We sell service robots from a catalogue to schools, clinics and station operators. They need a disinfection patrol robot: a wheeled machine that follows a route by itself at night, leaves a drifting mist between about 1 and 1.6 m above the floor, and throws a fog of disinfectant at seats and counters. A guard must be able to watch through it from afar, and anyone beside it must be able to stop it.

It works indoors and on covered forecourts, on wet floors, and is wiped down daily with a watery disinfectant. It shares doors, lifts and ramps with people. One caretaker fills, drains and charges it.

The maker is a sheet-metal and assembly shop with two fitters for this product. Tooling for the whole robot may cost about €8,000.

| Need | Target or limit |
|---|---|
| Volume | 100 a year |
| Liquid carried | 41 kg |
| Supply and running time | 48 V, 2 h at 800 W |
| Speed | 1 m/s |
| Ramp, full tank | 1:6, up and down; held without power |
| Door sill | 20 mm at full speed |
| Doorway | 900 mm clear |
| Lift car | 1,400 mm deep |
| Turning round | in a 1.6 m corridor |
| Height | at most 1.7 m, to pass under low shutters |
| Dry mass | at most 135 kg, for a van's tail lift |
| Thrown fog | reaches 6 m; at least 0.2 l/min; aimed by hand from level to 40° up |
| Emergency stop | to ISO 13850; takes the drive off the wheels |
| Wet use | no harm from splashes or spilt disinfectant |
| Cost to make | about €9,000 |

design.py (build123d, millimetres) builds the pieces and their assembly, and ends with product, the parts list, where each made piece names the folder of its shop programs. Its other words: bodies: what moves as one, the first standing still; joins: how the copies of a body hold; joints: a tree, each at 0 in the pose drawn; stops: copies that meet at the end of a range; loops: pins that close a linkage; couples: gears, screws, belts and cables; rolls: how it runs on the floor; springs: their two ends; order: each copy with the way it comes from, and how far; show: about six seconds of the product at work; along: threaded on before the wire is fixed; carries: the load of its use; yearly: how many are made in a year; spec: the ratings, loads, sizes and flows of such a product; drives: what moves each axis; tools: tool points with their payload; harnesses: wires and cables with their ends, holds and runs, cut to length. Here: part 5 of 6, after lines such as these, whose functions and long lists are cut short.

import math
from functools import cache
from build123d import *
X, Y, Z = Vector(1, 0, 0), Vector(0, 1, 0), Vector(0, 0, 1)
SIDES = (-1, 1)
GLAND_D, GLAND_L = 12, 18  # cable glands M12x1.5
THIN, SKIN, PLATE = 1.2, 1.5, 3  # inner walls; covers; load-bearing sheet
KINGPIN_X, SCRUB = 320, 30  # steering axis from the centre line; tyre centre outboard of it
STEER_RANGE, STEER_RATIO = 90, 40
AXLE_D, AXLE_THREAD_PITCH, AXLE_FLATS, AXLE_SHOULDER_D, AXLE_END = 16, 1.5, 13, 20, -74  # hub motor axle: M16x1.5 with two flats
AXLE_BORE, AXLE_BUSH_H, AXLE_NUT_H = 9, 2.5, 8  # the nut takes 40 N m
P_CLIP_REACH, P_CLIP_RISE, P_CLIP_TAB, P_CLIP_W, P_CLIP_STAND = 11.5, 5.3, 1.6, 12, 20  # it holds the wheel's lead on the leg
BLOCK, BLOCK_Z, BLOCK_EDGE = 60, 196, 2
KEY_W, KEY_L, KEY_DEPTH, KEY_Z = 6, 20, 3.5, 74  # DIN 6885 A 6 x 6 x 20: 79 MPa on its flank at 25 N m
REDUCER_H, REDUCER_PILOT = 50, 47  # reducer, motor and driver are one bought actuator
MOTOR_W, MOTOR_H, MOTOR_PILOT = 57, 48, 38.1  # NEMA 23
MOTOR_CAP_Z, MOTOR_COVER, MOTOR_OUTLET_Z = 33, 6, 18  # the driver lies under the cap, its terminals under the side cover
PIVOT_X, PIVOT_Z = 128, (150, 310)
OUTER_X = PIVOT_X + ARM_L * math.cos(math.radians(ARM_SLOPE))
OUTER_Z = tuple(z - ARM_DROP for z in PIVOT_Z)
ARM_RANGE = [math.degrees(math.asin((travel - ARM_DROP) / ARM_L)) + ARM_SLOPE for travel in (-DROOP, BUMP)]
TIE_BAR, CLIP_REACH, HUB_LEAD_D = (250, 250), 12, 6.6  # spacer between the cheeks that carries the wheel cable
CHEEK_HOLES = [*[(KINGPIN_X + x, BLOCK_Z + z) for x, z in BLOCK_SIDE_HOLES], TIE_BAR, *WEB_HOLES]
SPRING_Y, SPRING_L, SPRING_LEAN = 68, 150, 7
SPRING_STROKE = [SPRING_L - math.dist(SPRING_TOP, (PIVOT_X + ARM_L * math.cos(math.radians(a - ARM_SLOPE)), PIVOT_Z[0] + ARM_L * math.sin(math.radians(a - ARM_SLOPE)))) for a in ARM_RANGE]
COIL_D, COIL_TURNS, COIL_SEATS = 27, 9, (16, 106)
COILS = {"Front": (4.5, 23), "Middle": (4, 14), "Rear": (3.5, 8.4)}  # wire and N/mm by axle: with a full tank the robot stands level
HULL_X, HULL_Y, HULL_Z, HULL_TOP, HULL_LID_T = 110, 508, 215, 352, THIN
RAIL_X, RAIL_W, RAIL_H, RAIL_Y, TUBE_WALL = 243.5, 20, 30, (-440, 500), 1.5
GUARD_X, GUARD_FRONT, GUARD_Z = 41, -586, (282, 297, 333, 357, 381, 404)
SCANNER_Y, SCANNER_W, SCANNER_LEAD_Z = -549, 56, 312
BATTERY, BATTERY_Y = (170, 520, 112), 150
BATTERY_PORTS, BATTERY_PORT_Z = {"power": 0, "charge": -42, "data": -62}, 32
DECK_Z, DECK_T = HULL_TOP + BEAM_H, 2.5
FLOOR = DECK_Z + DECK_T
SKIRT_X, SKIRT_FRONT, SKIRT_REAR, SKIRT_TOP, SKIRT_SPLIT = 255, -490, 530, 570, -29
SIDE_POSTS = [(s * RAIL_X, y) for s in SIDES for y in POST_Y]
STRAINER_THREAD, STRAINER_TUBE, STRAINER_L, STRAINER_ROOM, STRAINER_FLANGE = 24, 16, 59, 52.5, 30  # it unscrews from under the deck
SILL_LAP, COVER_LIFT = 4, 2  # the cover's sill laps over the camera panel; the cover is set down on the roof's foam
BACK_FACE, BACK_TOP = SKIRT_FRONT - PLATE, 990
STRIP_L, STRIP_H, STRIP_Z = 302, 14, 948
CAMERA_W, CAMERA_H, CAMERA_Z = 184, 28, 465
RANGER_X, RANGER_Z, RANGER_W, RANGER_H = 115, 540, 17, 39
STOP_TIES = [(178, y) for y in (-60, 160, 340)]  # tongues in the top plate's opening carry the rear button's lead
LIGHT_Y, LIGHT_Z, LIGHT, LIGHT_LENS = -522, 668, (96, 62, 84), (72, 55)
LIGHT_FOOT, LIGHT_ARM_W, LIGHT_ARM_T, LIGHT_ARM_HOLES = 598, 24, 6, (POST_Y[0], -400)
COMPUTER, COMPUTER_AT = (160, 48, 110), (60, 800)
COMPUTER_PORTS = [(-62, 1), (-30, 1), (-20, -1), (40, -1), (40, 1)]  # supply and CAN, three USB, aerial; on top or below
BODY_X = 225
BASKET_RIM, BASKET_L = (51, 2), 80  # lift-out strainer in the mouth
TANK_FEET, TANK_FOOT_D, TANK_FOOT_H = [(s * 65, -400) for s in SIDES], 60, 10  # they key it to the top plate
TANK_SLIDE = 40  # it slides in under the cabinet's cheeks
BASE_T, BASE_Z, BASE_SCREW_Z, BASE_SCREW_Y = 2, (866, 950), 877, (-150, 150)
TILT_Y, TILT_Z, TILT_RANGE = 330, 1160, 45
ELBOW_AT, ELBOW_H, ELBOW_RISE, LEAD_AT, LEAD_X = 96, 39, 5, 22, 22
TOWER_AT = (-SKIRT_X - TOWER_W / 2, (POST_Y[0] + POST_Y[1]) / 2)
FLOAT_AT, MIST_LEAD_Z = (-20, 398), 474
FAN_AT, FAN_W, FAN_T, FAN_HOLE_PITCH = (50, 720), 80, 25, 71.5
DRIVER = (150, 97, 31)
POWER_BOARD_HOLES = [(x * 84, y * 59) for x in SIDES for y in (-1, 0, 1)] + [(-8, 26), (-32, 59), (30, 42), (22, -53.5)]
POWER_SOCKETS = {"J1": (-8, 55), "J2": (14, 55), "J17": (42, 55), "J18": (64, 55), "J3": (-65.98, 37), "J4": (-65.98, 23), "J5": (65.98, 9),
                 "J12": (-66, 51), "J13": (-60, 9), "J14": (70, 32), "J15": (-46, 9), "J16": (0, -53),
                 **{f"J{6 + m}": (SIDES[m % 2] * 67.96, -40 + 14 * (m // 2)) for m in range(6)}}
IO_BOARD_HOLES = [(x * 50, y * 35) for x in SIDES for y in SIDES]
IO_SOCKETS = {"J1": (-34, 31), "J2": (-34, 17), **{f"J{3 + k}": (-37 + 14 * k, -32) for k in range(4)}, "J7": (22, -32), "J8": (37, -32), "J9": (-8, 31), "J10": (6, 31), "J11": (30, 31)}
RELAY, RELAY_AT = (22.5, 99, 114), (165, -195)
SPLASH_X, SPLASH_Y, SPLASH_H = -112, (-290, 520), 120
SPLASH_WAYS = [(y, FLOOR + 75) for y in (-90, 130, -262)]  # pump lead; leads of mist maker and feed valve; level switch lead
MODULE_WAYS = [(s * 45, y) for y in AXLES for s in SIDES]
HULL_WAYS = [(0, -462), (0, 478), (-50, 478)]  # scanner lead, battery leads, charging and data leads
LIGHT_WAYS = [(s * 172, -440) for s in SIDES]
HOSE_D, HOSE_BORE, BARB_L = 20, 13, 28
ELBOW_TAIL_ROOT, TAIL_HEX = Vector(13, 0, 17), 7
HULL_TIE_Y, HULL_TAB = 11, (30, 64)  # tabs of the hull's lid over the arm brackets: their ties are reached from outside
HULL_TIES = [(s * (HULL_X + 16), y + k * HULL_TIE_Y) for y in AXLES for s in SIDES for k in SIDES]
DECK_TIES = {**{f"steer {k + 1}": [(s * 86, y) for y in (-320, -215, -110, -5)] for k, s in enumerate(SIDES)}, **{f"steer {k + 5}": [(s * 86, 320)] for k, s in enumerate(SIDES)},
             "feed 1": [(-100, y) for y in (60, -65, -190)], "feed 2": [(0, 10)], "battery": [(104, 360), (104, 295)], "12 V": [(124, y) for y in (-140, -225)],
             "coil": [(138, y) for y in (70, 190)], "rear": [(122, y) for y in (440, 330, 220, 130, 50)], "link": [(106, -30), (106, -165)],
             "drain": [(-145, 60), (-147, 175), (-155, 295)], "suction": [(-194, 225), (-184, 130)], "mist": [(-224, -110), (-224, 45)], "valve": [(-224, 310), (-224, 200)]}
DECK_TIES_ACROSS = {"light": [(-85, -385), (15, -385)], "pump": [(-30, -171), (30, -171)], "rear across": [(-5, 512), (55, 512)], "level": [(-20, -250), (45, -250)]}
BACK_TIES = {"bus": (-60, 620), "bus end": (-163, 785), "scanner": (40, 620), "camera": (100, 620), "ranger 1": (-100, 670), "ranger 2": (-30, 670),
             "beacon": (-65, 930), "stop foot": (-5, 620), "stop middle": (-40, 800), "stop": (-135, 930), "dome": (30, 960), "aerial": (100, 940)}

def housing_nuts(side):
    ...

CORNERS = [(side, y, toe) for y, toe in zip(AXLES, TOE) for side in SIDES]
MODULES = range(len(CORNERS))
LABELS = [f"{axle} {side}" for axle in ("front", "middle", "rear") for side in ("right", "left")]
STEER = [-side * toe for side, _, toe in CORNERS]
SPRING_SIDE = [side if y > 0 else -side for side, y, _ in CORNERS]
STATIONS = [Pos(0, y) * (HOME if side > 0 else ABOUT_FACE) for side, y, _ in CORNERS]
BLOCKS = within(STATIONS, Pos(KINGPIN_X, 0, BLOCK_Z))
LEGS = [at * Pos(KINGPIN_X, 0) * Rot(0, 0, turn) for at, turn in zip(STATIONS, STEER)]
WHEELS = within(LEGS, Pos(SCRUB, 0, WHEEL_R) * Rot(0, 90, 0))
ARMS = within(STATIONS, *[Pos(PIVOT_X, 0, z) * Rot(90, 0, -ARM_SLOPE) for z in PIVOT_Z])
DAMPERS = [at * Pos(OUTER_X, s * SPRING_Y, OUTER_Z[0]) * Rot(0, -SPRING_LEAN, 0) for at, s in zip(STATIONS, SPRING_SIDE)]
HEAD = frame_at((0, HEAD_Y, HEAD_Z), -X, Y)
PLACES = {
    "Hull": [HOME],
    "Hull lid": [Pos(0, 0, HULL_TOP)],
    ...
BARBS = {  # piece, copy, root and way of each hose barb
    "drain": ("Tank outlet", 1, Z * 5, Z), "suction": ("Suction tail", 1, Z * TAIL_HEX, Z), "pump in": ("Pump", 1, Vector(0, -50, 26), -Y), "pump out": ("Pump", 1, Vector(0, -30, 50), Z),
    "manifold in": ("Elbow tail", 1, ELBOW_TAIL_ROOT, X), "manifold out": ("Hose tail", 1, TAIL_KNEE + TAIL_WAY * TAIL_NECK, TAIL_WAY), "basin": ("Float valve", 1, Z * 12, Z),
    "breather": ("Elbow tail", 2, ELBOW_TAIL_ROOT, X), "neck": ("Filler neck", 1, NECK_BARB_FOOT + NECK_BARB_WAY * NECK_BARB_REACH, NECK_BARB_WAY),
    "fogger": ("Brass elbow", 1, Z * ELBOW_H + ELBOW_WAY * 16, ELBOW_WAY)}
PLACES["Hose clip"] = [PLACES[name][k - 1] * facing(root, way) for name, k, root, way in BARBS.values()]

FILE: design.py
# ======== Bodies, joins and joints
def every(*names):
    return [f"{name}-{k + 1}" for name in names for k in range(len(PLACES[name]))]


def share(k, count, *names):
    """The copies that belong to the k-th of count like sub-assemblies."""
    return [copy for name in names for copy in every(name)[k * len(PLACES[name]) // count:(k + 1) * len(PLACES[name]) // count]]


def of(module, *names):
    return share(module, len(MODULES), *names)


def coil_over(module, *parts):
    return [f"{list(COILS)[module // 2]} {part}-{module % 2 + 1}" for part in parts]


def joined(how, hosts, *names):
    """Each host with its share of the copies of these pieces."""
    return [[copy, host, how] for k, host in enumerate(hosts) for copy in share(k, len(hosts), *names)]


def place_of(copy):
    name, _, number = copy.rpartition("-")
    return PLACES[name][int(number) - 1]


def point(frame, *at):
    return [round(v, 3) for v in (frame * Pos(*at)).position]


def heading(frame, way):
    return [round(v, 6) for v in (frame * Pos(way)).position - frame.position]


HUB_ROTOR = ("Tyre", "Hub shell", "Hub cover", "Hub magnets", "Hub brake disc", "Hub cover bearing", "Hub shell bearing")  # the inner rings stay with the axle
HUB_STATOR = ("Hub stator", "Hub lead bush", "Hub winding", "Hub Hall board", "Hub brake")
BODIES = {"frame": ["Hull-1"],
          "fogger": every("Fogger cradle", "Cradle screw", "Fogger barrel", "Intake grille", "Grille screw", "Blower", "Barrel rivet nut", "Intake filter", "Swirl nozzle", "Nozzle screw",
                          "Blower gasket", "Nozzle gasket", "Brass elbow", "Elbow washer", "Elbow nut", "Fogger socket", "Fogger socket washer", "Fogger socket nut", "Tilt stop pin") + every("Hose clip")[-1:]}
JOINTS = [{"name": "fogger tilt", "type": "hinge", "on": "frame", "moves": "fogger", "at": [0, TILT_Y, TILT_Z], "axis": [1, 0, 0], "range": [0, TILT_RANGE], "holds_by": ["Friction washer-1", "Fogger cradle-1"]}]
STOPS = [{"joint": "fogger tilt", "at": end, "between": ["Tilt stop pin-1", "Fogger stand-1"]} for end in (0, TILT_RANGE)]
LOOPS, COUPLES, DRIVES, SPRINGS = [], [], [], []
for m, label in enumerate(LABELS):
    station, pivot_axis = STATIONS[m], heading(STATIONS[m], -Y)
    links = {
        "lower arm": share(2 * m, len(ARMS), "Suspension arm", "Arm bush"),
        "upper arm": share(2 * m + 1, len(ARMS), "Suspension arm", "Arm bush"),
        "upright": of(m, "Steering block", "Upright cheek", "Upright web", "Cheek spacer", "Lead clip", "Cheek screw", "Stop pin", "Bearing outer ring", "Bore circlip", "Shaft seal",
                      "Reducer case", "Steering motor", "Steering driver", "Motor screw", "Outer pin", "Damper pin", "Outer pin clip", "Damper pin clip"),  # the pivot pins float between their clips
        "steering rotor": of(m, "Steering rotor", "Reducer sun"),
        "knuckle": of(m, "Wheel leg", "Torque plate", "Torque plate screw", "Axle nut", "P-clip spacer", "P-clip", "P-clip liner", "P-clip screw",
                      "Steering shaft", "Shaft circlip", "Shaft key", "Flange screw", "Bearing inner ring", "Bearing shim", "Reducer carrier", *HUB_STATOR),
        "wheel": of(m, *HUB_ROTOR),
        "damper": coil_over(m, "damper body"),
        "damper rod": coil_over(m, "damper rod", "coil spring")}  # the spring shortens between its seats
    BODIES.update({f"{label} {link}": members for link, members in links.items()})
    for name, kind, on, moves, at, axis, limits in (  # the pivots without a range swing only as far as their loop lets them
            ("suspension", "hinge", None, "lower arm", point(station, PIVOT_X, 0, PIVOT_Z[0]), pivot_axis, ARM_RANGE),
            ("upper pivot", "hinge", None, "upper arm", point(station, PIVOT_X, 0, PIVOT_Z[1]), pivot_axis, None),
            ("outer pivot", "hinge", "lower arm", "upright", point(station, OUTER_X, 0, OUTER_Z[0]), pivot_axis, None),
            ("damper eye", "hinge", None, "damper", point(DAMPERS[m], 0, 0, SPRING_L), pivot_axis, None),
            ("damper stroke", "slide", "damper", "damper rod", point(DAMPERS[m], 0, 0, SPRING_L / 2), heading(DAMPERS[m], Z), SPRING_STROKE),
            ("steering", "hinge", "upright", "knuckle", point(BLOCKS[m], 0, 0, BLOCK / 2), [0, 0, 1], [s * STEER_RANGE - STEER[m] for s in SIDES]),
            ("steering rotor", "hinge", "upright", "steering rotor", point(BLOCKS[m], 0, 0, BLOCK + REDUCER_H), [0, 0, 1], None),
            ("wheel", "hinge", "knuckle", "wheel", point(WHEELS[m], 0, 0, 0), heading(WHEELS[m], Z * CORNERS[m][0]), None)):
        JOINTS.append({"name": f"{label} {name}", "type": kind, "on": f"{label} {on}" if on else "frame", "moves": f"{label} {moves}", "at": at, "axis": axis, **({"range": limits} if limits else {})})
        if name == "suspension":  # the robot's weight and the ground work it against its spring
            JOINTS[-1]["holds_by"] = "load"
    LOOPS += [{"between": [f"{label} upper arm", f"{label} upright"], "at": point(station, OUTER_X, 0, OUTER_Z[1]), "axis": pivot_axis},
              {"between": [f"{label} damper rod", f"{label} upright"], "at": point(DAMPERS[m], 0, 0, 0), "axis": pivot_axis}]
    COUPLES.append({"follows": f"{label} steering rotor", "drive": f"{label} steering", "ratio": STEER_RATIO, "between": of(m, "Reducer sun", "Reducer carrier"), "unit": True})
    DRIVES += [{"joint": f"{label} steering", "by": of(m, "Steering motor", "Steering rotor"), "rated": 15, "peak": 25, "speed": 90, "brake": False},
               {"joint": f"{label} wheel", "by": of(m, "Hub stator", "Hub magnets"), "rated": 5, "peak": 15, "speed": 675, "brake": True}]
    SPRINGS.append({"copy": coil_over(m, "coil spring")[0], "from": [f"{label} damper", point(DAMPERS[m], 0, 0, COIL_SEATS[1])], "to": [f"{label} damper rod", point(DAMPERS[m], 0, 0, COIL_SEATS[0])]})
    STOPS += [{"joint": f"{label} suspension", "at": end, "between": coil_over(m, "damper rod", "damper body")} for end in ARM_RANGE]

BUMPERS, PIPE_COPIES = every("Front bumper", "Rear bumper"), every("Tall pipe", "Middle pipe", "Short pipe")
HATCH_COPIES = list(zip(every("Service hatch gasket", "Fuse hatch gasket"), every("Service hatch", "Fuse hatch")))
CLINCHED = {  # the nuts go in before the sheets are coated, not at assembly
    "Nose plate-1": share(0, 2, "Bumper nut") + every("Nose nut"),
    "Battery door-1": share(1, 2, "Bumper nut"),
    **{f"Door tab-{k + 1}": share(k, 2, "End plate nut") for k in range(2)},
    "Deck-1": every("Unit nut"),
    "Front skirt-1": share(0, 2, "Hatch nut"),
    "Rear skirt-1": share(1, 2, "Hatch nut"),
    "Top plate-1": every("Light arm nut", "Top plate nut"),
    "Cabinet back-1": every("Cabinet nut"),
    **{f"Cabinet cheek-{k + 1}": share(k, 2, "Cover nut") for k in range(2)},
    "Left housing half-1": every("Housing nut")[:len(housing_nuts(1))],
    "Right housing half-1": every("Housing nut")[len(housing_nuts(1)):],
}
JOINS = [
    *joined("weld", ["Hull-1"], "Hull lid", "Nose plate", "Door tab", "Battery guide", "Arm bracket", "Spring gusset"),  # MIG, stitched along the lid
    *joined("weld", every("Arm bracket"), "Bracket brace"),
    *joined("weld", ["Hull lid-1"], "Cross beam"),
    *[join for beam in every("Cross beam") for join in joined("weld", [beam], "Side rail")],
    *joined("weld", BUMPERS, "Bumper stay"),
    *joined("weld", ["Cabinet back-1"], "Cabinet cheek", "Cabinet rib"),  # TIG, stitched
    *joined("weld", ["Fogger base-1"], "Lid ledge"),  # along their upper edges
    *joined("weld", ["Hood-1"], "Roof gutter"),  # TIG, stitched along its rear edge
    *joined("weld", ["Left housing half-1"], "Right housing half"),  # TIG, both seams tight
    *joined("weld", ["Tank-1"], "Tank outlet", "Filler neck", "Breather boss", "Level boss"),  # spin welds; the neck by hot plate
    *joined("press", every("Side rail"), "Rail plug"),  # the plugs grip by ribs that are not drawn
    *joined("press", BUMPERS, "Bumper plug"),
    *joined("press", every("Suspension arm"), "Arm bush"),  # sold oversize for an H7 bore; drawn as fitted
    *joined("press", every("Steering block"), "Bearing outer ring", "Shaft seal", "Stop pin"),  # the seal is drawn as fitted
    *joined("press", every("Steering rotor"), "Reducer sun"),  # by the actuator's maker; drawn as fitted
    *[[nut, sheet, "press"] for sheet, nuts in CLINCHED.items() for nut in nuts],
    *joined("press", ["Blower-1"], "Intake filter"),
    *joined("press", ["Air duct-1"], "Duct insert"),  # set with heat
    *joined("clamp", [f"{name}-{k}" for name, k, _, _ in BARBS.values()], "Hose clip"),
    *joined("stake", ["Fogger barrel-1"], "Barrel rivet nut"),  # upset behind the wall; the bulge is not drawn
    *joined("snap", every("Steering shaft"), "Shaft circlip"),
    *joined("snap", every("Steering block"), "Bore circlip"),
    *joined("snap", every("Inner pin"), "Inner pin clip"),
    *joined("snap", [pin for m in MODULES for pin in of(m, "Damper pin", "Outer pin")], "Outer pin clip"),
    *joined("snap", every("Damper pin"), "Damper pin clip"),
    *joined("snap", every("Eye pin"), "Eye pin clip"),
    *joined("snap", ["Tower collar-1"], "Collar O-ring"),  # stretched into its groove
    *joined("snap", ["Deck-1"], "Deck grommet", "Module grommet"),
    *joined("snap", ["Hull lid-1"], "Hull grommet"),
    *joined("snap", ["Splash wall-1"], "Splash wall grommet"),
    *joined("snap", ["Fogger base-1"], "Base grommet"),
    *joined("glue", ["Blower-1"], "Blower gasket"),  # both gaskets are stuck on their units before these go in
    *joined("glue", ["Swirl nozzle-1"], "Nozzle gasket"),
    *joined("glue", ["Fogger cradle-1"], "Tilt stop pin"),  # epoxy
    *joined("glue", ["Front cover-1"], "LED strip", "Badge"),  # acrylic foam tape
    *joined("glue", ["Top plate-1"], "Tank pad", "Opening kerb", "Rim seal"),  # self-adhesive, as the roof's seal and the hatches' gaskets
    *joined("glue", ["Roof gutter-1"], "Roof seal"),
    *[[gasket, hatch, "glue"] for gasket, hatch in HATCH_COPIES],
    *joined("glue", ["Mist basin-1"], "Basin floor", "Tower collar"),  # PVC solvent cement, as all that follow
    *joined("glue", ["Mist chamber-1"], "Tower lid"),
    *joined("glue", ["Tower lid-1"], "Tall pipe", "Middle pipe", "Short pipe"),
    *joined("glue", PIPE_COPIES, "Pipe elbow"),
    ["Mist maker-1", "Basin floor-1", "rests"],  # in its pocket
    ["Tank-1", "Tank pad-1", "rests"],  # keyed to the top plate by its feet, and strapped
]


# ======== Order of assembly
def put(what, way=None, travel=0):
    return {"put": [what] if isinstance(what, str) else what, **({"from": list(way), "travel": travel} if way else {})}


def fit(members, travel=30, sense=1):
    """Screws, nuts, pins and plugs go in along their own axes: a step for each way."""
    steps = {}
    for copy in members:
        steps.setdefault(tuple(v + 0.0 for v in heading(place_of(copy), Z * sense)), []).append(copy)
    return [put(same, way, travel) for way, same in steps.items()]


def clip_on(members):
    return [put(copy, heading(place_of(copy), -X), 10) for copy in members]


def group(name, steps, way, travel):
    return [{"group": name, "steps": steps}, put(f"@{name}", way, travel)]


def with_nuts(sheet):
    return [put(sheet), *fit(CLINCHED[sheet], 10)]


def clinched(sheet, way, travel):
    return group(sheet.lower(), with_nuts(sheet), way, travel)


def module_steps(m):
    label, out = LABELS[m], heading(STATIONS[m], X)
    cheeks, cheek_screws = of(m, "Upright cheek"), of(m, "Cheek screw")
    lower_cone, upper_cone = of(m, "Bearing inner ring")
    knuckle = [put(of(m, "Wheel leg")), put(of(m, "Steering shaft"), Z, 20), *fit(of(m, "Flange screw"))]
    upright = [put(of(m, "Steering block")), *fit(of(m, "Bore circlip"), 30, -1), *fit(of(m, "Bearing outer ring"), 40, -1), *fit(of(m, "Stop pin")),
               put(lower_cone, -Z, 40), put(of(m, "Shaft seal"), -Z, 20),  # packed with grease
               *group(f"{label} knuckle", knuckle, -Z, 90), put(upper_cone, Z, 50), put(of(m, "Bearing shim"), Z, 35), put(of(m, "Shaft circlip"), Z, 30),
               {"put": of(m, "Shaft key"), "path": [heading(LEGS[m], X * (KEY_DEPTH + 1)), [0, 0, 30]]},
               put(of(m, "Reducer case", "Reducer carrier", "Reducer sun", "Steering motor", "Steering rotor", "Steering driver"), Z, 30), *fit(of(m, "Motor screw"), 120),
               put(cheeks[0], heading(STATIONS[m], -Y), 30), put(of(m, "Cheek spacer", "Upright web"), heading(STATIONS[m], Y), 70), *fit(cheek_screws[:len(CHEEK_HOLES)]), *fit(of(m, "Lead clip"), 70),
               put(cheeks[1], heading(STATIONS[m], Y), 30), *fit(cheek_screws[len(CHEEK_HOLES):]),
               put(of(m, *HUB_STATOR, *HUB_ROTOR), heading(LEGS[m], X), 90), *fit(of(m, "Torque plate")), *fit(of(m, "Torque plate screw")), *fit(of(m, "Axle nut")),
               *fit(of(m, "P-clip spacer")), *fit(of(m, "P-clip", "P-clip liner")), *fit(of(m, "P-clip screw"), 40)]
    arms = [step for k, arm in enumerate(("lower arm", "upper arm"))
            for step in group(f"{label} {arm}", [put(share(2 * m + k, len(ARMS), "Suspension arm")), *fit(share(2 * m + k, len(ARMS), "Arm bush"))], out, 40)]
    return [*arms, *fit(of(m, "Inner pin"), 75, -1), *clip_on(of(m, "Inner pin clip")),
            *group(f"{label} upright", upright, out, 60), *fit(of(m, "Outer pin", "Damper pin"), 80, -1), *clip_on(of(m, "Outer pin clip")),
            {"put": coil_over(m, "damper body", "damper rod", "coil spring"), "turn": {"at": point(DAMPERS[m], 0, 0, 0), "axis": heading(STATIONS[m], Y), "angle": 14},
             "from": heading(STATIONS[m], Y * SPRING_SIDE[m]), "travel": 40},
            *fit(of(m, "Eye pin"), 30, -1), *clip_on(of(m, "Eye pin clip", "Damper pin clip"))]


def bumper_steps(k):
    way = Y * SIDES[k]
    steps = [put(BUMPERS[k]), put(share(k, 2, "Bumper stay"), -way, 30), *fit(share(k, 2, "Bumper plug"))]
    return [*group(BUMPERS[k].lower()[:-2], steps, way, 100), *fit(share(k, 2, "Bumper screw"))]


def hatch_steps(k):
    gasket, hatch = HATCH_COPIES[k]
    return [*group(hatch.lower()[:-2], [put(hatch), put(gasket, -X, 10), put(share(k, 2, "Hatch spacer"), -X, 10)], X, 20), *fit(share(k, 2, "Hatch screw"))]


DECK_BOARD_POSTS = len(POWER_BOARD_HOLES + 2 * IO_BOARD_HOLES)
ORDER = [
    put("Hull-1"), put(every("Battery guide"), Z, 70), *clinched("Door tab-1", Y, 20), *clinched("Door tab-2", Y, 20), put("Hull lid-1", Z, 20), *clinched("Nose plate-1", -Y, 40),
    *[put(of(m, name), heading(STATIONS[m], X), 30) for name in ("Arm bracket", "Bracket brace", "Spring gusset") for m in MODULES],
    put(every("Cross beam"), Z, 20), put("Side rail-1", -X, 30), put("Side rail-2", X, 30),
    *fit(every("Rail plug", "Hull grommet")),
    put("Battery-1", Y, 640), *fit(every("Battery screw")),
    *group("deck", [*with_nuts("Deck-1"), *fit(every("Deck grommet", "Module grommet")), put(every("Post")[len(SIDE_POSTS):], Z, 20), *fit(every("Front post screw")),
                    *group("manifold", [put("Manifold-1"), *fit(["Suction tail-1", "Elbow tail-1"]), *fit(["Feed valve-1"], 45)], Z, 20), *fit(every("Manifold screw"))], Z, 20),
    put(every("Post")[:len(SIDE_POSTS)], Z, 20), *fit(every("Rail screw"), 50),
    *[step for m in MODULES for step in module_steps(m)],
    put(every("Wheel driver", "Pump", "Converter", "Contactor", "Safety relay", "Main fuse"), Z, 30), *fit(every("Unit screw")),
    *group("splash wall", [put("Splash wall-1"), *fit(every("Splash wall grommet"))], Z, 30), *fit(every("Splash wall screw")),
    *fit(every("Board standoff")[:DECK_BOARD_POSTS]), put(["Power board-1", "IO board-1", "IO board-3"], Z, 30), *fit(every("Board screw")[:DECK_BOARD_POSTS]),
    *clinched("Front skirt-1", Z, 180),
    *group("rear skirt", [*with_nuts("Rear skirt-1"), put("Isolator-1", -Y, 50), *fit(["Isolator nut-1"], 45), put("Charging socket-1", -Y, 30), *fit(["Charging socket nut-1"]),
                          put(share(1, 2, "Range sensor"), -Y, 30), *fit(share(1, 2, "Sensor screw")), *fit(["Start button-1"], 40), *fit(["Start button nut-1"], 40)], Z, 180),
    *fit(every("Skirt screw")), *fit(["Hose tail-1", "Drain cock-1"]), *fit(["Strainer-1"], STRAINER_L + 5),
    put("Apron-1", -Y, 20), *fit(every("Apron screw")),
    *group("scanner", [put("Scanner guard-1"), put("Laser scanner-1", Y, 80), *fit(every("Scanner screw"))], -Y, 30), *fit(every("Guard screw")),
    *group("cabinet", [*with_nuts("Cabinet back-1"), *clinched("Cabinet cheek-1", -X, 20), *clinched("Cabinet cheek-2", X, 20), put(every("Cabinet rib"), -Y, 50),
                       put("Depth camera-1", -Y, 50), *fit(every("Camera screw")),
                       put("Computer-1", -Y, 70), *fit(every("Computer screw")), *fit(every("Board standoff")[DECK_BOARD_POSTS:]), put("IO board-2", -Y, 60),
                       *fit(every("Board screw")[DECK_BOARD_POSTS:])], -Y, 60), *fit(every("Cabinet screw")),
    *group("mist basin", [put("Mist basin-1"), put("Basin floor-1", -Z, 20), put("Tower angle-1", -Y, 20), put("Tower angle-2", Y, 20), *fit(every("Angle screw")), *fit(every("Angle nut"), 15),
                          *fit(["Basin gland-1", "Gland nut-2"]), put("Mist maker-1", Z, 240), {"put": ["Float valve-1"], "path": [[0, -45, 0], [0, 0, 180]]}, *fit(["Float valve nut-1"]),
                          {"put": ["Float switch-1"], "path": [[-20, 0, 0], [0, 0, 100]]}, *fit(["Float switch nut-1", "Drain cock-2"]), put("Tower collar-1", Z, 20),
                          {"put": ["Collar O-ring-1"], "in_place": "opened"}], -X, 60), *fit(every("Tower screw")),
    *clinched("Battery door-1", Y, 40), *fit(every("End plate screw")),
    *bumper_steps(0), *bumper_steps(1),
    {"group": "top plate", "steps": [*with_nuts("Top plate-1"), put("Rim seal-1", -Z, 10)]}, {"put": ["@top plate"], "path": [[0, 0, 8], [12, 60, 0], [0, 0, 940]]}, *fit(every("Top plate screw")),
    put(["Tank pad-1", "Opening kerb-1"], Z, 20),
    put(every("Light arm"), Z, 20), *fit(every("Light arm screw")),
    *[put(share(k, 2, "Work light", "Work light lens"), Z, 30) for k in range(2)], *fit(every("Light nut"), 20),
    {"group": "tank", "steps": [put("Tank-1"), *fit(every("Tank outlet", "Breather boss", "Level boss")), put("Filler neck-1", X, 20), *fit(["Elbow tail-2"]),
                                *fit(["Filler basket-1"], BASKET_L + 5), *fit(every("Level switch", "Filler cap"))]},
    {"put": ["@tank"], "path": [[0, 0, TANK_FOOT_H + 4], [0, TANK_SLIDE, 0], [0, 0, 940]]},
    *fit(every("Hose clip")[:-1], 32),
    *group("housing", [*with_nuts("Left housing half-1"), *clinched("Right housing half-1", -X, 30), put("Stop plate-2", Y, 20),
                       put(["Emergency stop button body-2", "Emergency stop button head-2"], Y, 50), *fit(["Emergency stop button nut-2"], 50)], Z, 50), *fit(every("Housing screw")),
    *group("mist chamber", [put("Mist chamber-1"), put("Chamber brace-1", Y, 20), *fit(every("Brace bolt")), *fit(every("Brace nut"), 15), *fit(["Fan socket-1", "Fan socket nut-1"]),
                            put("Mist fan-1", Z, 160), *group("air duct", [put("Air duct-1"), *fit(every("Duct insert"))], -Z, 280), *fit(every("Fan screw"), 40),
                            put("Tower lid-1", Z, 20), put(PIPE_COPIES, Z, 20), *[put(elbow, Z, 40) for elbow in every("Pipe elbow")[::-1]]], Z, 70), *fit(every("Brace screw")),
    {"put": ["Tank strap-1"], "in_place": "threaded"}, *fit(every("Strap screw")),
    *group("fogger base", [put("Fogger base-1"), put(every("Lid ledge"), -Z, 50), *fit(["Base grommet-1", "Base gland-1", "Gland nut-1"]), put(every("Fogger stand"), Z, 20), *fit(every("Stand screw")),
                           *fit(every("Stand nut")), put(every("Stand spacer"), Y, 80), *fit(every("Stand spacer screw")), put("Vent filter-1", Z, 20), put("Vent cowl-1", Z, 20),
                           *fit(every("Cowl screw"))], Z, 40), *fit(every("Base screw")),
    *group("fogger", [put("Fogger barrel-1"), *fit(every("Barrel rivet nut")), *fit(["Brass elbow-1", "Fogger socket-1"]),
                      *fit(["Elbow washer-1", "Fogger socket washer-1"]), *fit(["Elbow nut-1", "Fogger socket nut-1"]), put("Nozzle gasket-1", Y, 10), put("Swirl nozzle-1", Y, 30), *fit(every("Nozzle screw")),
                      put("Blower gasket-1", -Y, 10), put("Blower-1", -Y, 60),
                      put("Intake filter-1", -Y, 50), put("Intake grille-1", -Y, 50), *fit(every("Grille screw"), 80), put("Fogger cradle-1", -Z, 20), *fit(every("Cradle screw"))], Z, 60),
    put(every("Friction washer", "Neck friction washer"), Y, 70), *fit(every("Tilt stop pin"), 70), *fit(["Tilt bolt-1"], 80), *fit(["Knob washer-1"]), *fit(["Tilt knob-1"]), *fit(every("Hose clip")[-1:], 32),
    *group("camera panel", [put("Camera panel-1"), put(share(0, 2, "Range sensor"), Y, 60), *fit(share(0, 2, "Sensor screw"))], -Y, 60), *fit(every("Panel screw"), 15),
    *group("hood", [put("Hood-1"), put("Roof gutter-1", -Z, 20), put("Roof seal-1", -Y, 20), put(every("Beacon base", "Beacon lens"), Z, 20), put(every("Dome camera", "Camera dome"), Z, 20), *fit(every("Roof screw")),
                    put("Stop plate-1", Z, 20), put(["Emergency stop button body-1", "Emergency stop button head-1"], Z, 50), *fit(["Emergency stop button nut-1"], 50),
                    *fit(["Aerial-1", "Aerial nut-1"])], Z, 120), *fit(every("Hood screw")),
    {"group": "front cover", "steps": [put("Front cover-1"), put("LED strip-1", Y, 90), put("Badge-1", -Y, 20)]},
    {"put": ["@front cover"], "path": [[0, 0, COVER_LIFT], [0, -90, 0]]}, *fit(every("Cover screw", "Cover edge screw")),
    *hatch_steps(0), *hatch_steps(1),
]


# ======== Wiring and hoses
# Rails: +BATT, 48 V, 45 A on 16 mm2: battery, 60 A fuse, isolator, power board J18; return on J1. +48V, 42.6 A: from J17 through the contactor to J2.
#   +12V, 8.5 A: converter (J14), I/O boards 3, 1 and 2, computer. 5 V and 3.3 V: on each I/O board; the cameras and the scanner take USB.
# Wheels: J3 to J5, 15 A each, feed the three dual drivers; each hub lead carries its phases, Hall sensors, encoder and brake.
#   The drivers brake with 3 N m a wheel at most, which keeps the rear wheels down, and go 0.3 m/s backward or sideways.
# Steering: J6 to J11, 5 A a side, feed the drivers in the motors, which are limited to 25 N m at the leg. Drivers, battery, I/O boards and computer share one CAN bus at 250 kbit/s.
# Blower: J12, 10 A, with PWM. Mist maker: J13, 5 A, switched on the power board; the feed valve opens only with it, and through the basin's float switch.
#   Switch and valve each have a pair to J15, so that the board's diode lies across the coil whichever of them opens.
# Charging: the socket leads to the battery's own fused port, so it charges with the isolator off. Its pilot pin tells the battery, and that the computer, which keeps the safety relay off.
# I/O board 1: work lights, pump, mist fan, level switches. I/O board 2: beacon, light bar, front range sensors. I/O board 3: safety relay's supply, rear range sensors, battery's CAN.
# Each stop button has an NC contact in either channel of the safety relay, in series with the other button's. One relay contact feeds the pump and the wheel drivers' enable (STOP), the other the contactor's coil:
#   either takes the torque off the wheels and lets their brakes fall in at once, as does any loss of power. The contactor also cuts steering, blower, mist and feed valve.
#   The relay closes again only on the start button, and only if the contactor's mirror contact shows that it opened. The computer stays on.
POWER, DECK_IO, CABINET_IO, REAR_IO = "Power board-1", "IO board-1", "IO board-2", "IO board-3"
BOARD_SOCKETS = {POWER: POWER_SOCKETS, DECK_IO: IO_SOCKETS, CABINET_IO: IO_SOCKETS, REAR_IO: IO_SOCKETS}
HOSE = {"kind": "black PVC hose, 13 mm bore", "d": HOSE_D, "colour": "black"}
FREE_LENGTHS = {
    "front right wheel lead": [32, 185, 215, 280],
    "front right steering cable": [180, 280, 106, 106, 106, 160],
    "front left wheel lead": [32, 185, 215, 285],
    "front left steering cable": [180, 275, 106, 106, 106, 160],
    "middle right wheel lead": [32, 185, 215, 285],
    "middle right steering cable": [170, 370],
    "middle left wheel lead": [32, 185, 215, 280],
    "middle left steering cable": [170, 365],
    "rear right wheel lead": [32, 185, 215, 285],
    "rear right steering cable": [170, 275, 235],
    "rear left wheel lead": [32, 185, 215, 280],
    "rear left steering cable": [170, 280, 235],
    "battery leads": [190, 250, 260, 200, 67, 91, 175],
    "fuse link": [140],
    "contactor feed": [165],
    "contactor return": [215],
    "charging lead": [280],
    "stop loop": [100, 290, 184, 225, 280, 335, 200, 175, 175],
    "relay supply": [90],
    "enable contact": [95],
    "coil contact": [160],
    "contactor control": [140, 270, 200, 125, 95],
    "rear leads": [180, 285, 62, 125, 175, 115, 115, 95, 85, 215, 235, 165],
    "feed valve leads": [190, 112, 120, 330, 175],
    "wheel driver 1 feed": [195, 126, 126, 205],
    "wheel driver 2 feed": [250, 205],
    "wheel driver 3 feed": [250],
    "converter input": [170],
    "converter output": [135],
    "deck bus": [155, 90, 135],
    "board link": [210, 136, 240],
    "pump lead": [260, 62, 335],
    "mist maker lead": [235, 165, 160, 280],
    "right side leads": [48, 125, 515, 90, 400, 105, 150, 185, 270],
    "mist fan tails": [165],
    "left light lead": [455],
    "level switch lead": [310, 66, 265],
    "blower lead": [595, 900],
    "blower tails": [140],
    "cabinet bus": [415, 215, 120],
    "computer feed": [205],
    "scanner lead": [380, 105],
    "depth camera lead": [180, 105],
    "range sensor 1 lead": [125, 142],
    "range sensor 2 lead": [210, 130],
    "beacon lead": [300, 220],
    "dome camera lead": [315, 85],
    "aerial lead": [190, 75],
    "light bar lead": [240],
    "suction hose": [175, 96, 94],
    "drain hose": [360, 116, 121, 160],
    "tower hose": [515],
    "breather hose": [121],
    "fogger hose": [820, 751],
    "nozzle tube": [235],
}


def socket(board, ref):
    return {"board": board, "ref": ref, "keyed": "by its label and its lead's length"}


def over(board, ref, height, dx=0, dy=0):
    """A point above a board's socket."""
    x, y = BOARD_SOCKETS[board][ref]
    return point(place_of(board), x + dx, y + dy, height)


def end_on(copy, by, at, out, **ways):
    """An end on a bought unit, in that unit's own coordinates."""
    frame = place_of(copy)
    return {"on": copy, "by": by, "at": point(frame, *at), **{name: heading(frame, way) for name, way in {"out": out, **ways}.items()}}


def deck_ties(lane, d):
    along, row = ([1, 0, 0], [0, 1, 0]) if lane in DECK_TIES_ACROSS else ([0, 1, 0], [1, 0, 0])
    return [{"tie": "Deck-1", "at": [x, y, FLOOR + d / 2 + 0.3], "along": along, "row": row} for x, y in {**DECK_TIES, **DECK_TIES_ACROSS}[lane]]


def back_tie(lane, d=4.5):
    return {"tie": "Cabinet back-1", "at": [BACK_TIES[lane][0], BACK_FACE - d / 2 - 0.3, BACK_TIES[lane][1]], "along": [0, 0, 1]}


def gripped(copy, height):
    return {"by": copy, "at": point(place_of(copy), 0, 0, height), "along": heading(place_of(copy), Z)}


def harness(name, after, ends, runs, wires=(), cables=(), **style):
    """A run lists its ends by name, and between them holds and points."""
    holds, laid, lengths = {}, [], iter(FREE_LENGTHS.get(name, ()))
    for run in runs:
        via = []
        for k, step in enumerate(run):
            if isinstance(step, dict):
                label = next((known for known, hold in holds.items() if hold == step), f"hold {len(holds) + 1}")
                holds[label], step = step, label
            via += [list(step)] if not isinstance(step, str) else [step] if k == len(run) - 1 else [step, next(lengths, 0)]
        laid.append({"via": via, **style})
    return {"name": name, "after": after, "ends": ends, "holds": holds, "runs": laid, "wires": list(wires), "cables": list(cables)}


def line(name, after, first, way, last, cable=None, wires=(), **style):
    """A harness without branches: one cable, or wires as (net, pin, pin, size and colour, amps)."""
    contents = {"cables": [{**cable, "from": "a", "to": "b"}]} if cable else {"wires": [[net, f"a.{a}", f"b.{b}", size, amps] for net, a, b, size, amps in wires]}
    return harness(name, after, {"a": first, "b": last}, [["a", *way, "b"]], **contents, **style)


def cable_of(kind, amps, *nets):
    """Pin to pin; the first two cores carry the current."""
    return {"kind": kind, "cores": [[net, str(k + 1), str(k + 1), colour, amps if k < 2 else 0.05] for k, (net, colour) in enumerate(zip(nets, ("red", "black", "yellow", "green")))]}


def pin_to_pin(*wires):
    return [(net, k + 1, k + 1, size, amps) for k, (net, size, amps) in enumerate(wires)]


def output_cable(k, amps):
    return cable_of(f"2x{0.34 if amps > 0.3 else 0.14} cable", amps, f"+12V_OUT{k}", f"LOW{k}")


def sensor_cable(k):
    return cable_of("3x0.14 cable", 0.04, "+5V_SENSOR", "GND", f"SENSOR{k}")


USB = {"kind": "USB cable", "d": 4, "amps": 0.5}
CAN_PAIR = [("CANH", "AWG22 yellow", 0.05), ("CANL", "AWG22 green", 0.05)]  # a twisted pair
HUB_WIRES = pin_to_pin(*[(f"PHASE_{phase}", f"AWG18 silicone {colour}", 5) for phase, colour in zip("UVW", ("black", "brown", "grey"))],
                       *[(net, f"AWG28 silicone {colour}", 0.03) for net, colour in (("+5V_HUB", "red"), ("GND", "black"), ("HALL_U", "yellow"), ("HALL_V", "green"),
                                                                                      ("HALL_W", "blue"), ("ENC_A", "white"), ("ENC_B", "grey"))],
                       ("BRAKE", "AWG28 silicone orange", 0.25), ("BRAKE_LOW", "AWG28 silicone violet", 0.25))
ON_DECK, IN_SKIRT, IN_CABINET, IN_HOOD = "Board screw-1", "Skirt screw-1", "Cabinet screw-1", "Hood screw-1"
ARCH = FLOOR + 85
TRUNK, TRUNK_AMPS, CONVERTER_AMPS = "16 mm2 silicone", 45, 2.4

def module_harnesses(m):
    (side, y, _), station, driver = CORNERS[m], STATIONS[m], f"Wheel driver-{m // 2 + 1}"
    (way_x, _), (tie_x, _) = MODULE_WAYS[1], HULL_TIES[-1]
    plug = end_on(driver, "Mini-Fit 2x6", (side * way_x * heading(place_of(driver), X)[0], -30, DRIVER[2] + 4), Z, row=X)

    def into_skirt(k):
        return [{"tie": "Hull lid-1", "at": point(station, tie_x, k * HULL_TIE_Y, HULL_TOP + 3.6), "along": heading(station, X)}, point(station, way_x + 10, k * 6, HULL_TOP + 18), point(station, way_x, k * 5, FLOOR + 5)]

    clip = f"P-clip liner-{m + 1}"
    leg = {"by": clip, "at": point(place_of(clip), -P_CLIP_REACH, 0, P_CLIP_RISE), "along": [0, 0, 1]}
    upright = {"by": f"Lead clip-{m + 1}", "at": point(station, TIE_BAR[0] + CLIP_REACH, 0, TIE_BAR[1]), "along": [0, 0, 1]}
    hub_way = [leg, point(LEGS[m], -66, 0, 165), upright, point(station, OUTER_X + 22, -8, 325), point(station, 180, -HULL_TIE_Y, 357),
               *into_skirt(-1), (side * way_x, (y + plug["at"][1]) / 2, ARCH)]
    ref = f"J{6 + m}"
    if y:
        toward = -math.copysign(1, y)
        deck_way = [(side * 66, y + toward * 24, FLOOR + 45), *deck_ties(f"steer {m + 1}", 5.7), over(POWER, ref, 45, side * 8, -30) if y < 0 else over(POWER, ref, 60, side * 24, 45)]
    else:
        deck_way = [(side * 56, 65, ARCH + 20)]
    return [line(f"{LABELS[m]} wheel lead", ON_DECK, end_on(f"Hub stator-{m + 1}", "lead", (0, 0, AXLE_END - AXLE_BUSH_H), -Z), hub_way, {**plug, "keyed": "by its side"}, wires=HUB_WIRES, cover="braid"),
            line(f"{LABELS[m]} steering cable", ON_DECK, end_on(f"Steering motor-{m + 1}", "lead", (-MOTOR_W / 2 - MOTOR_COVER - 4, HULL_TIE_Y, MOTOR_OUTLET_Z), -X),
                 [point(station, 205, 24, 345), *into_skirt(1), *deck_way], socket(POWER, ref), cable_of("4x0.5 robot cable", 1, "+48V_LEFT" if side > 0 else "+48V_RIGHT", "GND", "CANH", "CANL"))]


def driver_feed(k, way):
    supply = [(f"+48V_AXLE{k}", "AWG18 red", 4.35)] * 2 + [("GND", "AWG18 black", 4.35)] * 2
    return line(f"wheel driver {k} feed", ON_DECK, socket(POWER, f"J{2 + k}"), way, end_on(f"Wheel driver-{k}", "JST VH 7", (0, 30, DRIVER[2] + 4), Z, row=X),
                wires=pin_to_pin(*supply, *CAN_PAIR, ("STOP", "AWG22 orange", 0.02)), cover="spiral")


def battery_port(which, by):
    return end_on("Battery-1", by, (BATTERY_PORTS[which], BATTERY[1] / 2 + 3, BATTERY_PORT_Z), Y, row=X)


def board_stud(ref):
    return {"board": POWER, "ref": ref, "by": "ring M5", "out": [0, 1, 0]}


def battery_harnesses():
    fork, (near, far) = {"at": [0, HULL_WAYS[1][1], FLOOR + 12], "along": [0, 0, 1]}, deck_ties("battery", 13)
    contactor = [end_on("Contactor-1", "ring M6", (0, s * 14, 58), -X, row=Z) for s in SIDES]
    switched = TRUNK_AMPS - CONVERTER_AMPS
    return [
        harness("battery leads", IN_SKIRT,
                {"battery": battery_port("power", "SB50"), "fuse": end_on("Main fuse-1", "ring M6", (-23, 0, 18), Y, row=Z),
                 "isolator": end_on("Isolator-1", "ring M6", (15, 0, -34), X, row=-Z), "plus": board_stud("J18"), "minus": board_stud("J1")},
                [["battery", (0, HULL_WAYS[1][1], HULL_TOP - 40), fork], [fork, (45, 485, FLOOR + 50), (140, 455, FLOOR + 28), "fuse"], [fork, (35, 460, FLOOR + 80), (100, 425, FLOOR + 50), near],
                 ["isolator", (120, 470, FLOOR + 85), (108, 410, FLOOR + 35), near], [near, far], [far, (88, 255, FLOOR + 16), "plus"], [far, (90, 252, FLOOR + 14), (20, 254, FLOOR + 14), "minus"]],
                wires=[["CELLS", "battery.2", "fuse.1", f"{TRUNK} red", TRUNK_AMPS], ["GND", "battery.1", "minus.1", f"{TRUNK} black", TRUNK_AMPS], ["+BATT", "isolator.1", "plus.1", f"{TRUNK} red", TRUNK_AMPS]]),
        line("fuse link", IN_SKIRT, end_on("Main fuse-1", "ring M6", (23, 0, 18), Y, row=Z), [], end_on("Isolator-1", "ring M6", (-15, 0, -34), -Y, row=-Z), wires=[("FUSED", 1, 1, f"{TRUNK} red", TRUNK_AMPS)]),
        line("contactor feed", ON_DECK, board_stud("J17"), [(70, 250, FLOOR + 45)], contactor[0], wires=[("+BATT", 1, 1, f"{TRUNK} red", switched)]),
        line("contactor return", ON_DECK, board_stud("J2"), [(25, 252, FLOOR + 45), (90, 305, FLOOR + 65)], contactor[1], wires=[("+48V", 1, 1, f"{TRUNK} orange", switched)]),
        line("charging lead", IN_SKIRT, end_on("Charging socket-1", "lead", (0, 0, -10), -Z, row=X), [(HULL_WAYS[2][0] + 4, HULL_WAYS[2][1] - 3, z) for z in (FLOOR + 20, HULL_TOP - 40)],
             battery_port("charge", "Mini-Fit 2x2"), wires=pin_to_pin(("+48V_CHARGE", "AWG16 red", 8), ("GND", "AWG16 black", 8), ("PILOT", "AWG22 white", 0.01)), cover="spiral")]


def relay_terminals(side, height):
    return end_on("Safety relay-1", "ferrule", (0, side * RELAY[1] / 2, height), side * Y, row=X)


def safety_harnesses():
    near, far = deck_ties("coil", 4.5)
    fork = {"at": [112, -315, 530], "along": [-0.62, -0.78, 0]}
    under_plate = [{"tie": "Top plate-1", "at": [x, y, SKIRT_TOP - PLATE - 2.6], "along": [0, 1, 0], "row": [1, 0, 0], "after": "Top plate screw-1"} for x, y in STOP_TIES[::-1]]
    on_roof, on_housing = [end_on(f"Emergency stop button body-{k}", "screw", (0, -8, -35), -Y, row=X) for k in (1, 2)]
    return [
        harness("stop loop", IN_CABINET, {"relay": relay_terminals(-1, 100), "front": on_roof, "rear": {**on_housing, "after": "Housing screw-1"}},
                [["relay", fork], ["rear", (176, 410, 645), (174, 398, 580), (176, 370, 560), *under_plate, (150, -225, 545), fork],
                 [fork, (60, -380, 535), (-15, SKIRT_FRONT + 10, 524), (-8, BACK_FACE - 16, 560), *[back_tie(lane) for lane in ("stop foot", "stop middle", "stop")], "front"]],
                wires=[["S11", "relay.1", "rear.1", "AWG22 red", 0.05], ["S11_REAR", "rear.2", "front.1", "AWG22 orange", 0.05], ["S12", "front.2", "relay.2", "AWG22 black", 0.05],
                       ["S21", "relay.3", "rear.3", "AWG22 yellow", 0.05], ["S21_REAR", "rear.4", "front.3", "AWG22 white", 0.05], ["S22", "front.4", "relay.4", "AWG22 green", 0.05]], cover="spiral"),
        line("relay supply", ON_DECK, socket(REAR_IO, "J6"), [], relay_terminals(1, 60), wires=pin_to_pin(("+12V_OUT4", "AWG22 red", 0.17), ("LOW4", "AWG22 black", 0.17)), cover="twisted"),
        line("enable contact", ON_DECK, socket(DECK_IO, "J9"), [], relay_terminals(-1, 70), wires=pin_to_pin(("+12V_STOP", "AWG22 yellow", 0.9), ("STOP", "AWG22 red", 0.9)), cover="twisted"),
        line("coil contact", ON_DECK, socket(REAR_IO, "J9"), [], relay_terminals(1, 80), wires=pin_to_pin(("+12V_STOP", "AWG22 yellow", 0.33), ("STOP", "AWG22 red", 0.33)), cover="twisted"),
        harness("contactor control", IN_SKIRT,
                {"board": socket(REAR_IO, "J10"), "relay": relay_terminals(1, 100), "contactor": end_on("Contactor-1", "lead", (0, -29, 14), -Y, row=X),
                 "button": end_on("Start button-1", "lead", (0, 0, -30), -Z, row=X)},
                [["board", over(REAR_IO, "J10", 42, -10, 22), near], ["relay", (150, -10, FLOOR + 95), near], ["button", (170, 0, FLOOR + 95), near], [near, far], [far, "contactor"]],
                wires=[["STOP", "board.1", "contactor.1", "AWG22 red", 0.33], ["GND", "board.2", "contactor.2", "AWG22 black", 0.33], ["S33", "relay.1", "button.1", "AWG22 blue", 0.03],
                       ["START", "button.2", "contactor.3", "AWG22 white", 0.03], ["S34", "contactor.4", "relay.2", "AWG22 grey", 0.03]], cover="spiral")]


def ranger_end(k):
    s = SIDES[(k - 1) % 2]
    return end_on(f"Range sensor-{k}", "lead", (0, s * (RANGER_H - 1) / 2, -10), s * Y)


def rear_harness():
    (first, second), lane, (x, y) = deck_ties("rear across", 7.5), deck_ties("rear", 8.5), HULL_WAYS[2]
    ends = {"right": ranger_end(3), "left": ranger_end(4), "battery": battery_port("data", "Micro-Fit 2x2"), "in 1": socket(REAR_IO, "J7"), "in 2": socket(REAR_IO, "J8"), "link": socket(REAR_IO, "J11")}
    runs = [["right", (-75, 514, FLOOR + 25), first], ["battery", (x - 5, y + 3, HULL_TOP - 40), (x - 5, y + 4, FLOOR + 10), (x + 8, y + 28, FLOOR + 22), first], [first, second, (110, 495, FLOOR + 6), lane[0]],
            ["left", (105, 500, FLOOR + 30), lane[0]], lane, [lane[-1], over(REAR_IO, "J7", 62, -25, 45), "in 1"], [lane[-1], over(REAR_IO, "J8", 70, -25, 50), "in 2"], [lane[-1], over(REAR_IO, "J11", 52, -30, 22), "link"]]
    data = {"kind": "3x0.14 twisted cable", "cores": [[net, str(k + 1), str(k + 3), colour, 0.05] for k, (net, colour) in enumerate((("GND", "black"), ("CANH", "yellow"), ("CANL", "green")))]}
    return harness("rear leads", IN_SKIRT, ends, runs, cables=[{**sensor_cable(1), "from": "right", "to": "in 1"}, {**sensor_cable(2), "from": "left", "to": "in 2"}, {**data, "from": "battery", "to": "link"}])


def through_splash_wall(k, aside=0):
    y, z = SPLASH_WAYS[k]
    return [(SPLASH_X + s * 8, y + aside, z) for s in SIDES]


def feed_valve_harness():
    rear, fore = deck_ties("valve", 3.5)
    fork = {"at": [SPLASH_X - 60, SPLASH_WAYS[1][0] + 10, SPLASH_WAYS[1][1]], "along": [1, 0, 0]}
    ends = {"board": socket(POWER, "J15"), "valve": end_on("Feed valve-1", "lead", (0, -11, 30), -Y, row=X), "switch": end_on("Float switch-1", "lead", (0, 0, 13), Z, row=X)}
    runs = [["valve", (-226, 370, FLOOR + 80), rear, fore, fork], ["switch", (-215, -100, FLOOR + 35), (-212, 70, FLOOR + 55), fork], [fork, *through_splash_wall(1, 5), over(POWER, "J15", 62, -25, -5), "board"]]
    return harness("feed valve leads", "Tower screw-1", ends, runs, cover="sleeve",
                   wires=[["+48V_MIST", "board.1", "switch.1", "AWG22 red", 0.1], ["VALVE", "switch.2", "board.2", "AWG22 white", 0.1],
                          ["VALVE", "board.3", "valve.1", "AWG22 orange", 0.1], ["MIST_LOW", "valve.2", "board.4", "AWG22 black", 0.1]])


def light_lead(k):
    """The end on a work light, and the way down its corner of the skirt and up through the deck."""
    s, (x, y) = SIDES[k], LIGHT_WAYS[k]
    return ({**end_on(f"Work light-{k + 1}", "M8 3", (34, -6, LIGHT_Z - LIGHT_FOOT - LIGHT[2] / 2), -Z, row=X), "after": f"Light nut-{k + 1}"},
            [((-180, 248)[k], SKIRT_FRONT - 15, 510), (x + s * 5, SKIRT_FRONT - 7, DECK_Z), (x, y - 25, DECK_Z - 30), (x, y, FLOOR + 5)])


def right_side_harness():
    """Laid on the open deck; light, mist fan and tank-full sensor are plugged outside, as they come."""
    (light, drop), (first, last) = light_lead(0), deck_ties("light", 10.5)
    arm = {"tie": "Light arm-1", "at": [-RAIL_X, LIGHT_Y + 38, LIGHT_FOOT + 4], "along": [0, 1, 0], "after": "Strap screw-1"}
    fork = {"at": [-RAIL_X + 48, LIGHT_Y + 8, SKIRT_TOP - 15], "along": [-0.25, -0.15, 1]}
    ends = {"light": light, "fan": {**end_on("Fan socket-1", "M8 3", (0, 0, 12), Z, row=X), "after": "Strap screw-1", "keyed": "by its lead's length"},
            "sensor": {**end_on("Level switch-2", "M8 3", (0, 0, 16), Z, row=Y, exit=-X), "after": "Strap screw-1", "keyed": "by its lead's length"},
            "out 1": socket(DECK_IO, "J3"), "out 2": socket(DECK_IO, "J4"), "in 2": socket(DECK_IO, "J8")}
    runs = [["light", fork], ["fan", arm], ["sensor", (-BODY_X - 10, -240, 800), (-BODY_X - 10, -310, 650), arm],
            [arm, (-RAIL_X + 22, LIGHT_Y + 16, LIGHT_FOOT), fork], [fork, *drop, (-150, -415, FLOOR + 40), first, last],
            [last, over(DECK_IO, "J3", 42, -22, -6), "out 1"], [last, over(DECK_IO, "J4", 55, -28, -12), "out 2"], [last, over(DECK_IO, "J8", 80, -45, -14), "in 2"]]
    return harness("right side leads", IN_CABINET, ends, runs, cables=[{**output_cable(1, 1.5), "from": "light", "to": "out 1"}, {**output_cable(2, 0.25), "from": "fan", "to": "out 2"},
                                                                         {**sensor_cable(2), "from": "sensor", "to": "in 2"}])


def computer_port(k, by):
    x, s = COMPUTER_PORTS[k]
    return end_on("Computer-1", by, (x, s * (COMPUTER[2] / 2 + 1.5), 20), s * Y, row=X)


def from_hood(x, lane):
    """Over the edge of the cabinet's back, to a tie on it."""
    return [(x, SKIRT_FRONT + 14, BACK_TOP + 36), (BACK_TIES[lane][0], BACK_FACE - 8, BACK_TOP - 5), back_tie(lane)]


def barb(which):
    name, k, root, way = BARBS[which]
    return end_on(f"{name}-{k}", "fitting", root + way * BARB_L, way)


HARNESSES = [
    *[one for m in MODULES for one in module_harnesses(m)],
    *battery_harnesses(),
    *safety_harnesses(),
    rear_harness(),
    feed_valve_harness(),
    driver_feed(1, [over(POWER, "J3", 50, -32, -15), *deck_ties("feed 1", 8.5), (-35, -275, ARCH - 10)]),
    driver_feed(2, [over(POWER, "J4", 70, 25, -35), *deck_ties("feed 2", 8.5), (0, -100, ARCH - 10)]),
    driver_feed(3, [(32, 228, ARCH + 35)]),
    line("converter input", ON_DECK, end_on("Converter-1", "lead", (0, 37, 12), Y, row=X), [over(POWER, "J14", 45, 35)], socket(POWER, "J14"),
         wires=pin_to_pin(("+48V_DCDC", "AWG18 red", CONVERTER_AMPS), ("GND", "AWG18 black", CONVERTER_AMPS)), cover="twisted"),
    line("converter output", ON_DECK, end_on("Converter-1", "lead", (0, -37, 12), -Y, row=X), [over(REAR_IO, "J1", 42, 12, 24)], socket(REAR_IO, "J1"),
         wires=pin_to_pin(("+12V", "AWG16 yellow", 8.5), ("GND", "AWG16 black", 8.5)), cover="twisted"),
    line("deck bus", ON_DECK, socket(REAR_IO, "J2"), [over(REAR_IO, "J2", 48, -10, -35), *deck_ties("12 V", 6.5), over(DECK_IO, "J1", 46, -2, 26)], socket(DECK_IO, "J1"),
         wires=pin_to_pin(("+12V", "AWG16 yellow", 8), ("GND", "AWG16 black", 8), *CAN_PAIR), cover="spiral"),
    line("board link", ON_DECK, socket(POWER, "J16"), [over(POWER, "J16", 40, 25, -18), *deck_ties("link", 6.5), over(DECK_IO, "J11", 45, -20, 28)], socket(DECK_IO, "J11"),
         wires=pin_to_pin(("PWM", "AWG22 white", 0.01), ("MIST", "AWG22 blue", 0.01), ("GND", "AWG22 black", 0.05), *CAN_PAIR, ("STOP", "AWG22 orange", 0.06)), cover="spiral"),
    line("pump lead", ON_DECK, end_on("Pump-1", "lead", (0, 45, 44), Z), [(-160, -88, ARCH), *through_splash_wall(0), (-70, -150, FLOOR + 45), *deck_ties("pump", 4.6), (100, -230, FLOOR + 60), over(DECK_IO, "J5", 80, -10, 35)],
         socket(DECK_IO, "J5"), output_cable(3, 0.85)),
    line("mist maker lead", "Tower screw-1", end_on("Mist maker-1", "lead", (0, 20, 34), Z),
         [(TOWER_AT[0] + 8, TOWER_AT[1], MIST_LEAD_Z - 25), gripped("Basin gland-1", GLAND_L / 2), (-208, -195, MIST_LEAD_Z - 12), *deck_ties("mist", 5), (-185, 110, FLOOR + 55), *through_splash_wall(1, -5),
          over(POWER, "J13", 55, -15, -12)], {**socket(POWER, "J13"), "fitted_in_place": True}, cable_of("2x0.5 cable", 3.1, "+48V_MIST", "MIST_LOW")),
    right_side_harness(),
    line("mist fan tails", "Fan screw-1", end_on("Mist fan-1", "lead", (FAN_W / 2, -25, 12), X, row=Y), [], end_on("Fan socket-1", "solder", (0, 0, -10), -Z, row=X),
         wires=pin_to_pin(("+12V_OUT2", "AWG24 red", 0.25), ("LOW2", "AWG24 black", 0.25)), cover="sleeve"),
    line("left light lead", IN_CABINET, light_lead(1)[0], [*light_lead(1)[1], over(DECK_IO, "J6", 48, 3, -30)], socket(DECK_IO, "J6"), output_cable(4, 1.5)),
    line("level switch lead", IN_CABINET, {**end_on("Level switch-1", "M8 3", (0, 0, 16), Z, row=X), "after": "@tank"},  # it hangs in a drip loop ahead of the splash wall
         [(-160, -258, FLOOR + 30), *through_splash_wall(2), *deck_ties("level", 4), (125, -290, FLOOR + 55), over(DECK_IO, "J7", 62, 0, 30)], socket(DECK_IO, "J7"), sensor_cable(1)),
    # Blower lead and fogger hose are joined below before the housing goes on; their loops let the lid lift 300 mm.
    line("blower lead", IN_CABINET, {**end_on("Fogger socket-1", "M12 power 3", (0, 0, 12), Z, row=X, exit=-Y), "after": "Tilt knob-1", "fitted_in_place": True},
         [(LEAD_X, 128, 1360), (15, 48, 1288), (8, 14, 1210), {**gripped("Base gland-1", GLAND_L / 2), "after": "Base screw-1"}, (30, 80, 800), (70, 330, 760), (-20, 300, 620), over(POWER, "J12", 120)],
         socket(POWER, "J12"), cable_of("3x1.0 cable", 7.3, "+48V_BLOWER", "GND", "PWM")),
    line("blower tails", "Fogger socket nut-1", {**end_on("Blower-1", "JST VH 3", (30, 30, 48), Z, row=X), "fitted_in_place": True}, [point(HEAD, 34, 48, 90), point(HEAD, 14, 70, 50)],
         end_on("Fogger socket-1", "lead", (0, 0, -10), -Z, row=X), wires=pin_to_pin(("+48V_BLOWER", "AWG18 silicone red", 7.3), ("GND", "AWG18 silicone black", 7.3), ("PWM", "AWG22 silicone yellow", 0.01))),

    line("cabinet bus", IN_CABINET, socket(DECK_IO, "J2"), [over(DECK_IO, "J2", 85, -25, -25), (-55, SKIRT_FRONT + 10, 522), (-60, BACK_FACE - 20, 555), back_tie("bus", 7), (-140, BACK_FACE - 22, 735), back_tie("bus end", 7),
                                                             over(CABINET_IO, "J1", 40, -20, 14)],
         socket(CABINET_IO, "J1"), wires=pin_to_pin(("+12V", "AWG18 yellow", 3.6), ("GND", "AWG18 black", 3.6), *CAN_PAIR), cover="spiral"),
    line("computer feed", IN_CABINET, socket(CABINET_IO, "J2"), [over(CABINET_IO, "J2", 42, 25), (-35, -530, 885)], computer_port(0, "Micro-Fit 2x2"),
         wires=pin_to_pin(("+12V", "AWG18 yellow", 2.7), ("GND", "AWG18 black", 2.7), *CAN_PAIR), cover="twisted"),
    line("scanner lead", IN_CABINET, end_on("Laser scanner-1", "lead", (0, SCANNER_W / 2, SCANNER_LEAD_Z - GUARD_Z[1] - 3), Y),
         [(0, -480, SCANNER_LEAD_Z + 4), (*HULL_WAYS[0], HULL_TOP), (*HULL_WAYS[0], FLOOR + 20), (20, SKIRT_FRONT, 524), (32, BACK_FACE - 14, 560), back_tie("scanner")], computer_port(2, "USB-A"), USB),
    line("depth camera lead", IN_CABINET, end_on("Depth camera-1", "lead", (CAMERA_W / 2 + 2, 0, 16), X), [(122, -508, 495), back_tie("camera")], computer_port(3, "USB-A"), USB),
    *[line(f"range sensor {k} lead", "Panel screw-1", ranger_end(k), [back_tie(f"ranger {k}"), over(CABINET_IO, f"J{6 + k}", 36, 0, -22)],
           socket(CABINET_IO, f"J{6 + k}"), sensor_cable(k)) for k in (1, 2)],
    line("beacon lead", IN_HOOD, end_on("Beacon base-1", "lead", (0, 0, 0), -Z), [(70, -440, 1040), *from_hood(-45, "beacon"), over(CABINET_IO, "J6", 48, 0, 26)], socket(CABINET_IO, "J6"), output_cable(4, 0.42)),
    line("dome camera lead", IN_HOOD, end_on("Dome camera-1", "lead", (0, 0, 0), -Z), [(-90, -360, 1035), *from_hood(20, "dome")], computer_port(1, "USB-A"), USB),
    line("aerial lead", IN_HOOD, end_on("Aerial-1", "lead", (0, 0, -10), -Z), from_hood(110, "aerial"), computer_port(4, "SMA"), {"kind": "coax RG174", "d": 2.8}),
    line("light bar lead", IN_HOOD, end_on("LED strip-1", "JST XH 2", (-110, -STRIP_H / 2 - 6, -3.5), -Y, row=X), [(-142, -520, 860), (-150, -508, 806), over(CABINET_IO, "J3", 30, -6, 16)], socket(CABINET_IO, "J3"),
         wires=pin_to_pin(("+12V_OUT1", "AWG22 red", 0.33), ("LOW1", "AWG22 black", 0.33)), cover="twisted"),

    line("suction hose", "Hose clip-1", barb("suction"), deck_ties("suction", HOSE_D), barb("pump in"), HOSE),
    line("drain hose", "Hose clip-1", barb("drain"), deck_ties("drain", HOSE_D), barb("manifold in"), HOSE),
    line("tower hose", "Hose clip-1", barb("manifold out"), [(-358, 320, 378), (-362, 170, 358), (-340, 15, 392)], barb("basin"), HOSE),
    line("breather hose", "Hose clip-1", barb("breather"), [], barb("neck"), HOSE),
    line("fogger hose", "Hose clip-1", barb("pump out"), [(-170, 0, 620), (-110, 170, 700), (-30, 60, 800), (0, -95, 860), {**gripped("Base grommet-1", -BASE_T / 2), "after": "Base screw-1"},
                                                         (0, -107, 1208), (0, -30, 1320), (0, 80, 1398)], {**barb("fogger"), "after": every("Hose clip")[-1]}, HOSE),
    line("nozzle tube", "Nozzle screw-1", end_on("Brass elbow-1", "fitting", (0, 0, -22), -Z), [], end_on("Swirl nozzle-1", "fitting", (0, 0, -18), -Z), {"kind": "PU hose, 4 mm bore", "d": 6}),
]


# ======== At work
def steer_to(angles):
    return {f"{label} steering": angle - drawn for label, angle, drawn in zip(LABELS, angles, STEER)}


SPIN = [math.degrees(math.atan(y / (side * KINGPIN_X))) for side, y, _ in CORNERS]
SHOW = [
    {"light": True, "seconds": 0.3},
    {"move": {**steer_to([0] * 6), "fogger tilt": TILT_RANGE - 10}, "seconds": 1.2},  # the tilt is set by hand, with its knob slack
    {"move": {"roll": 900}, "seconds": 2},
    {"move": {f"{label} suspension": 12 for label in LABELS[:2]}, "seconds": 0.4},
    {"move": {f"{label} suspension": 0 for label in LABELS[:2]}, "seconds": 0.4},
    {"move": steer_to([STEER_RANGE] * 6), "seconds": 1},
    {"move": steer_to(SPIN), "seconds": 1.5},
]

MANIFOLD_INLET = point(place_of("Elbow tail-1"), *(ELBOW_TAIL_ROOT + X * (BARB_L - 2)))
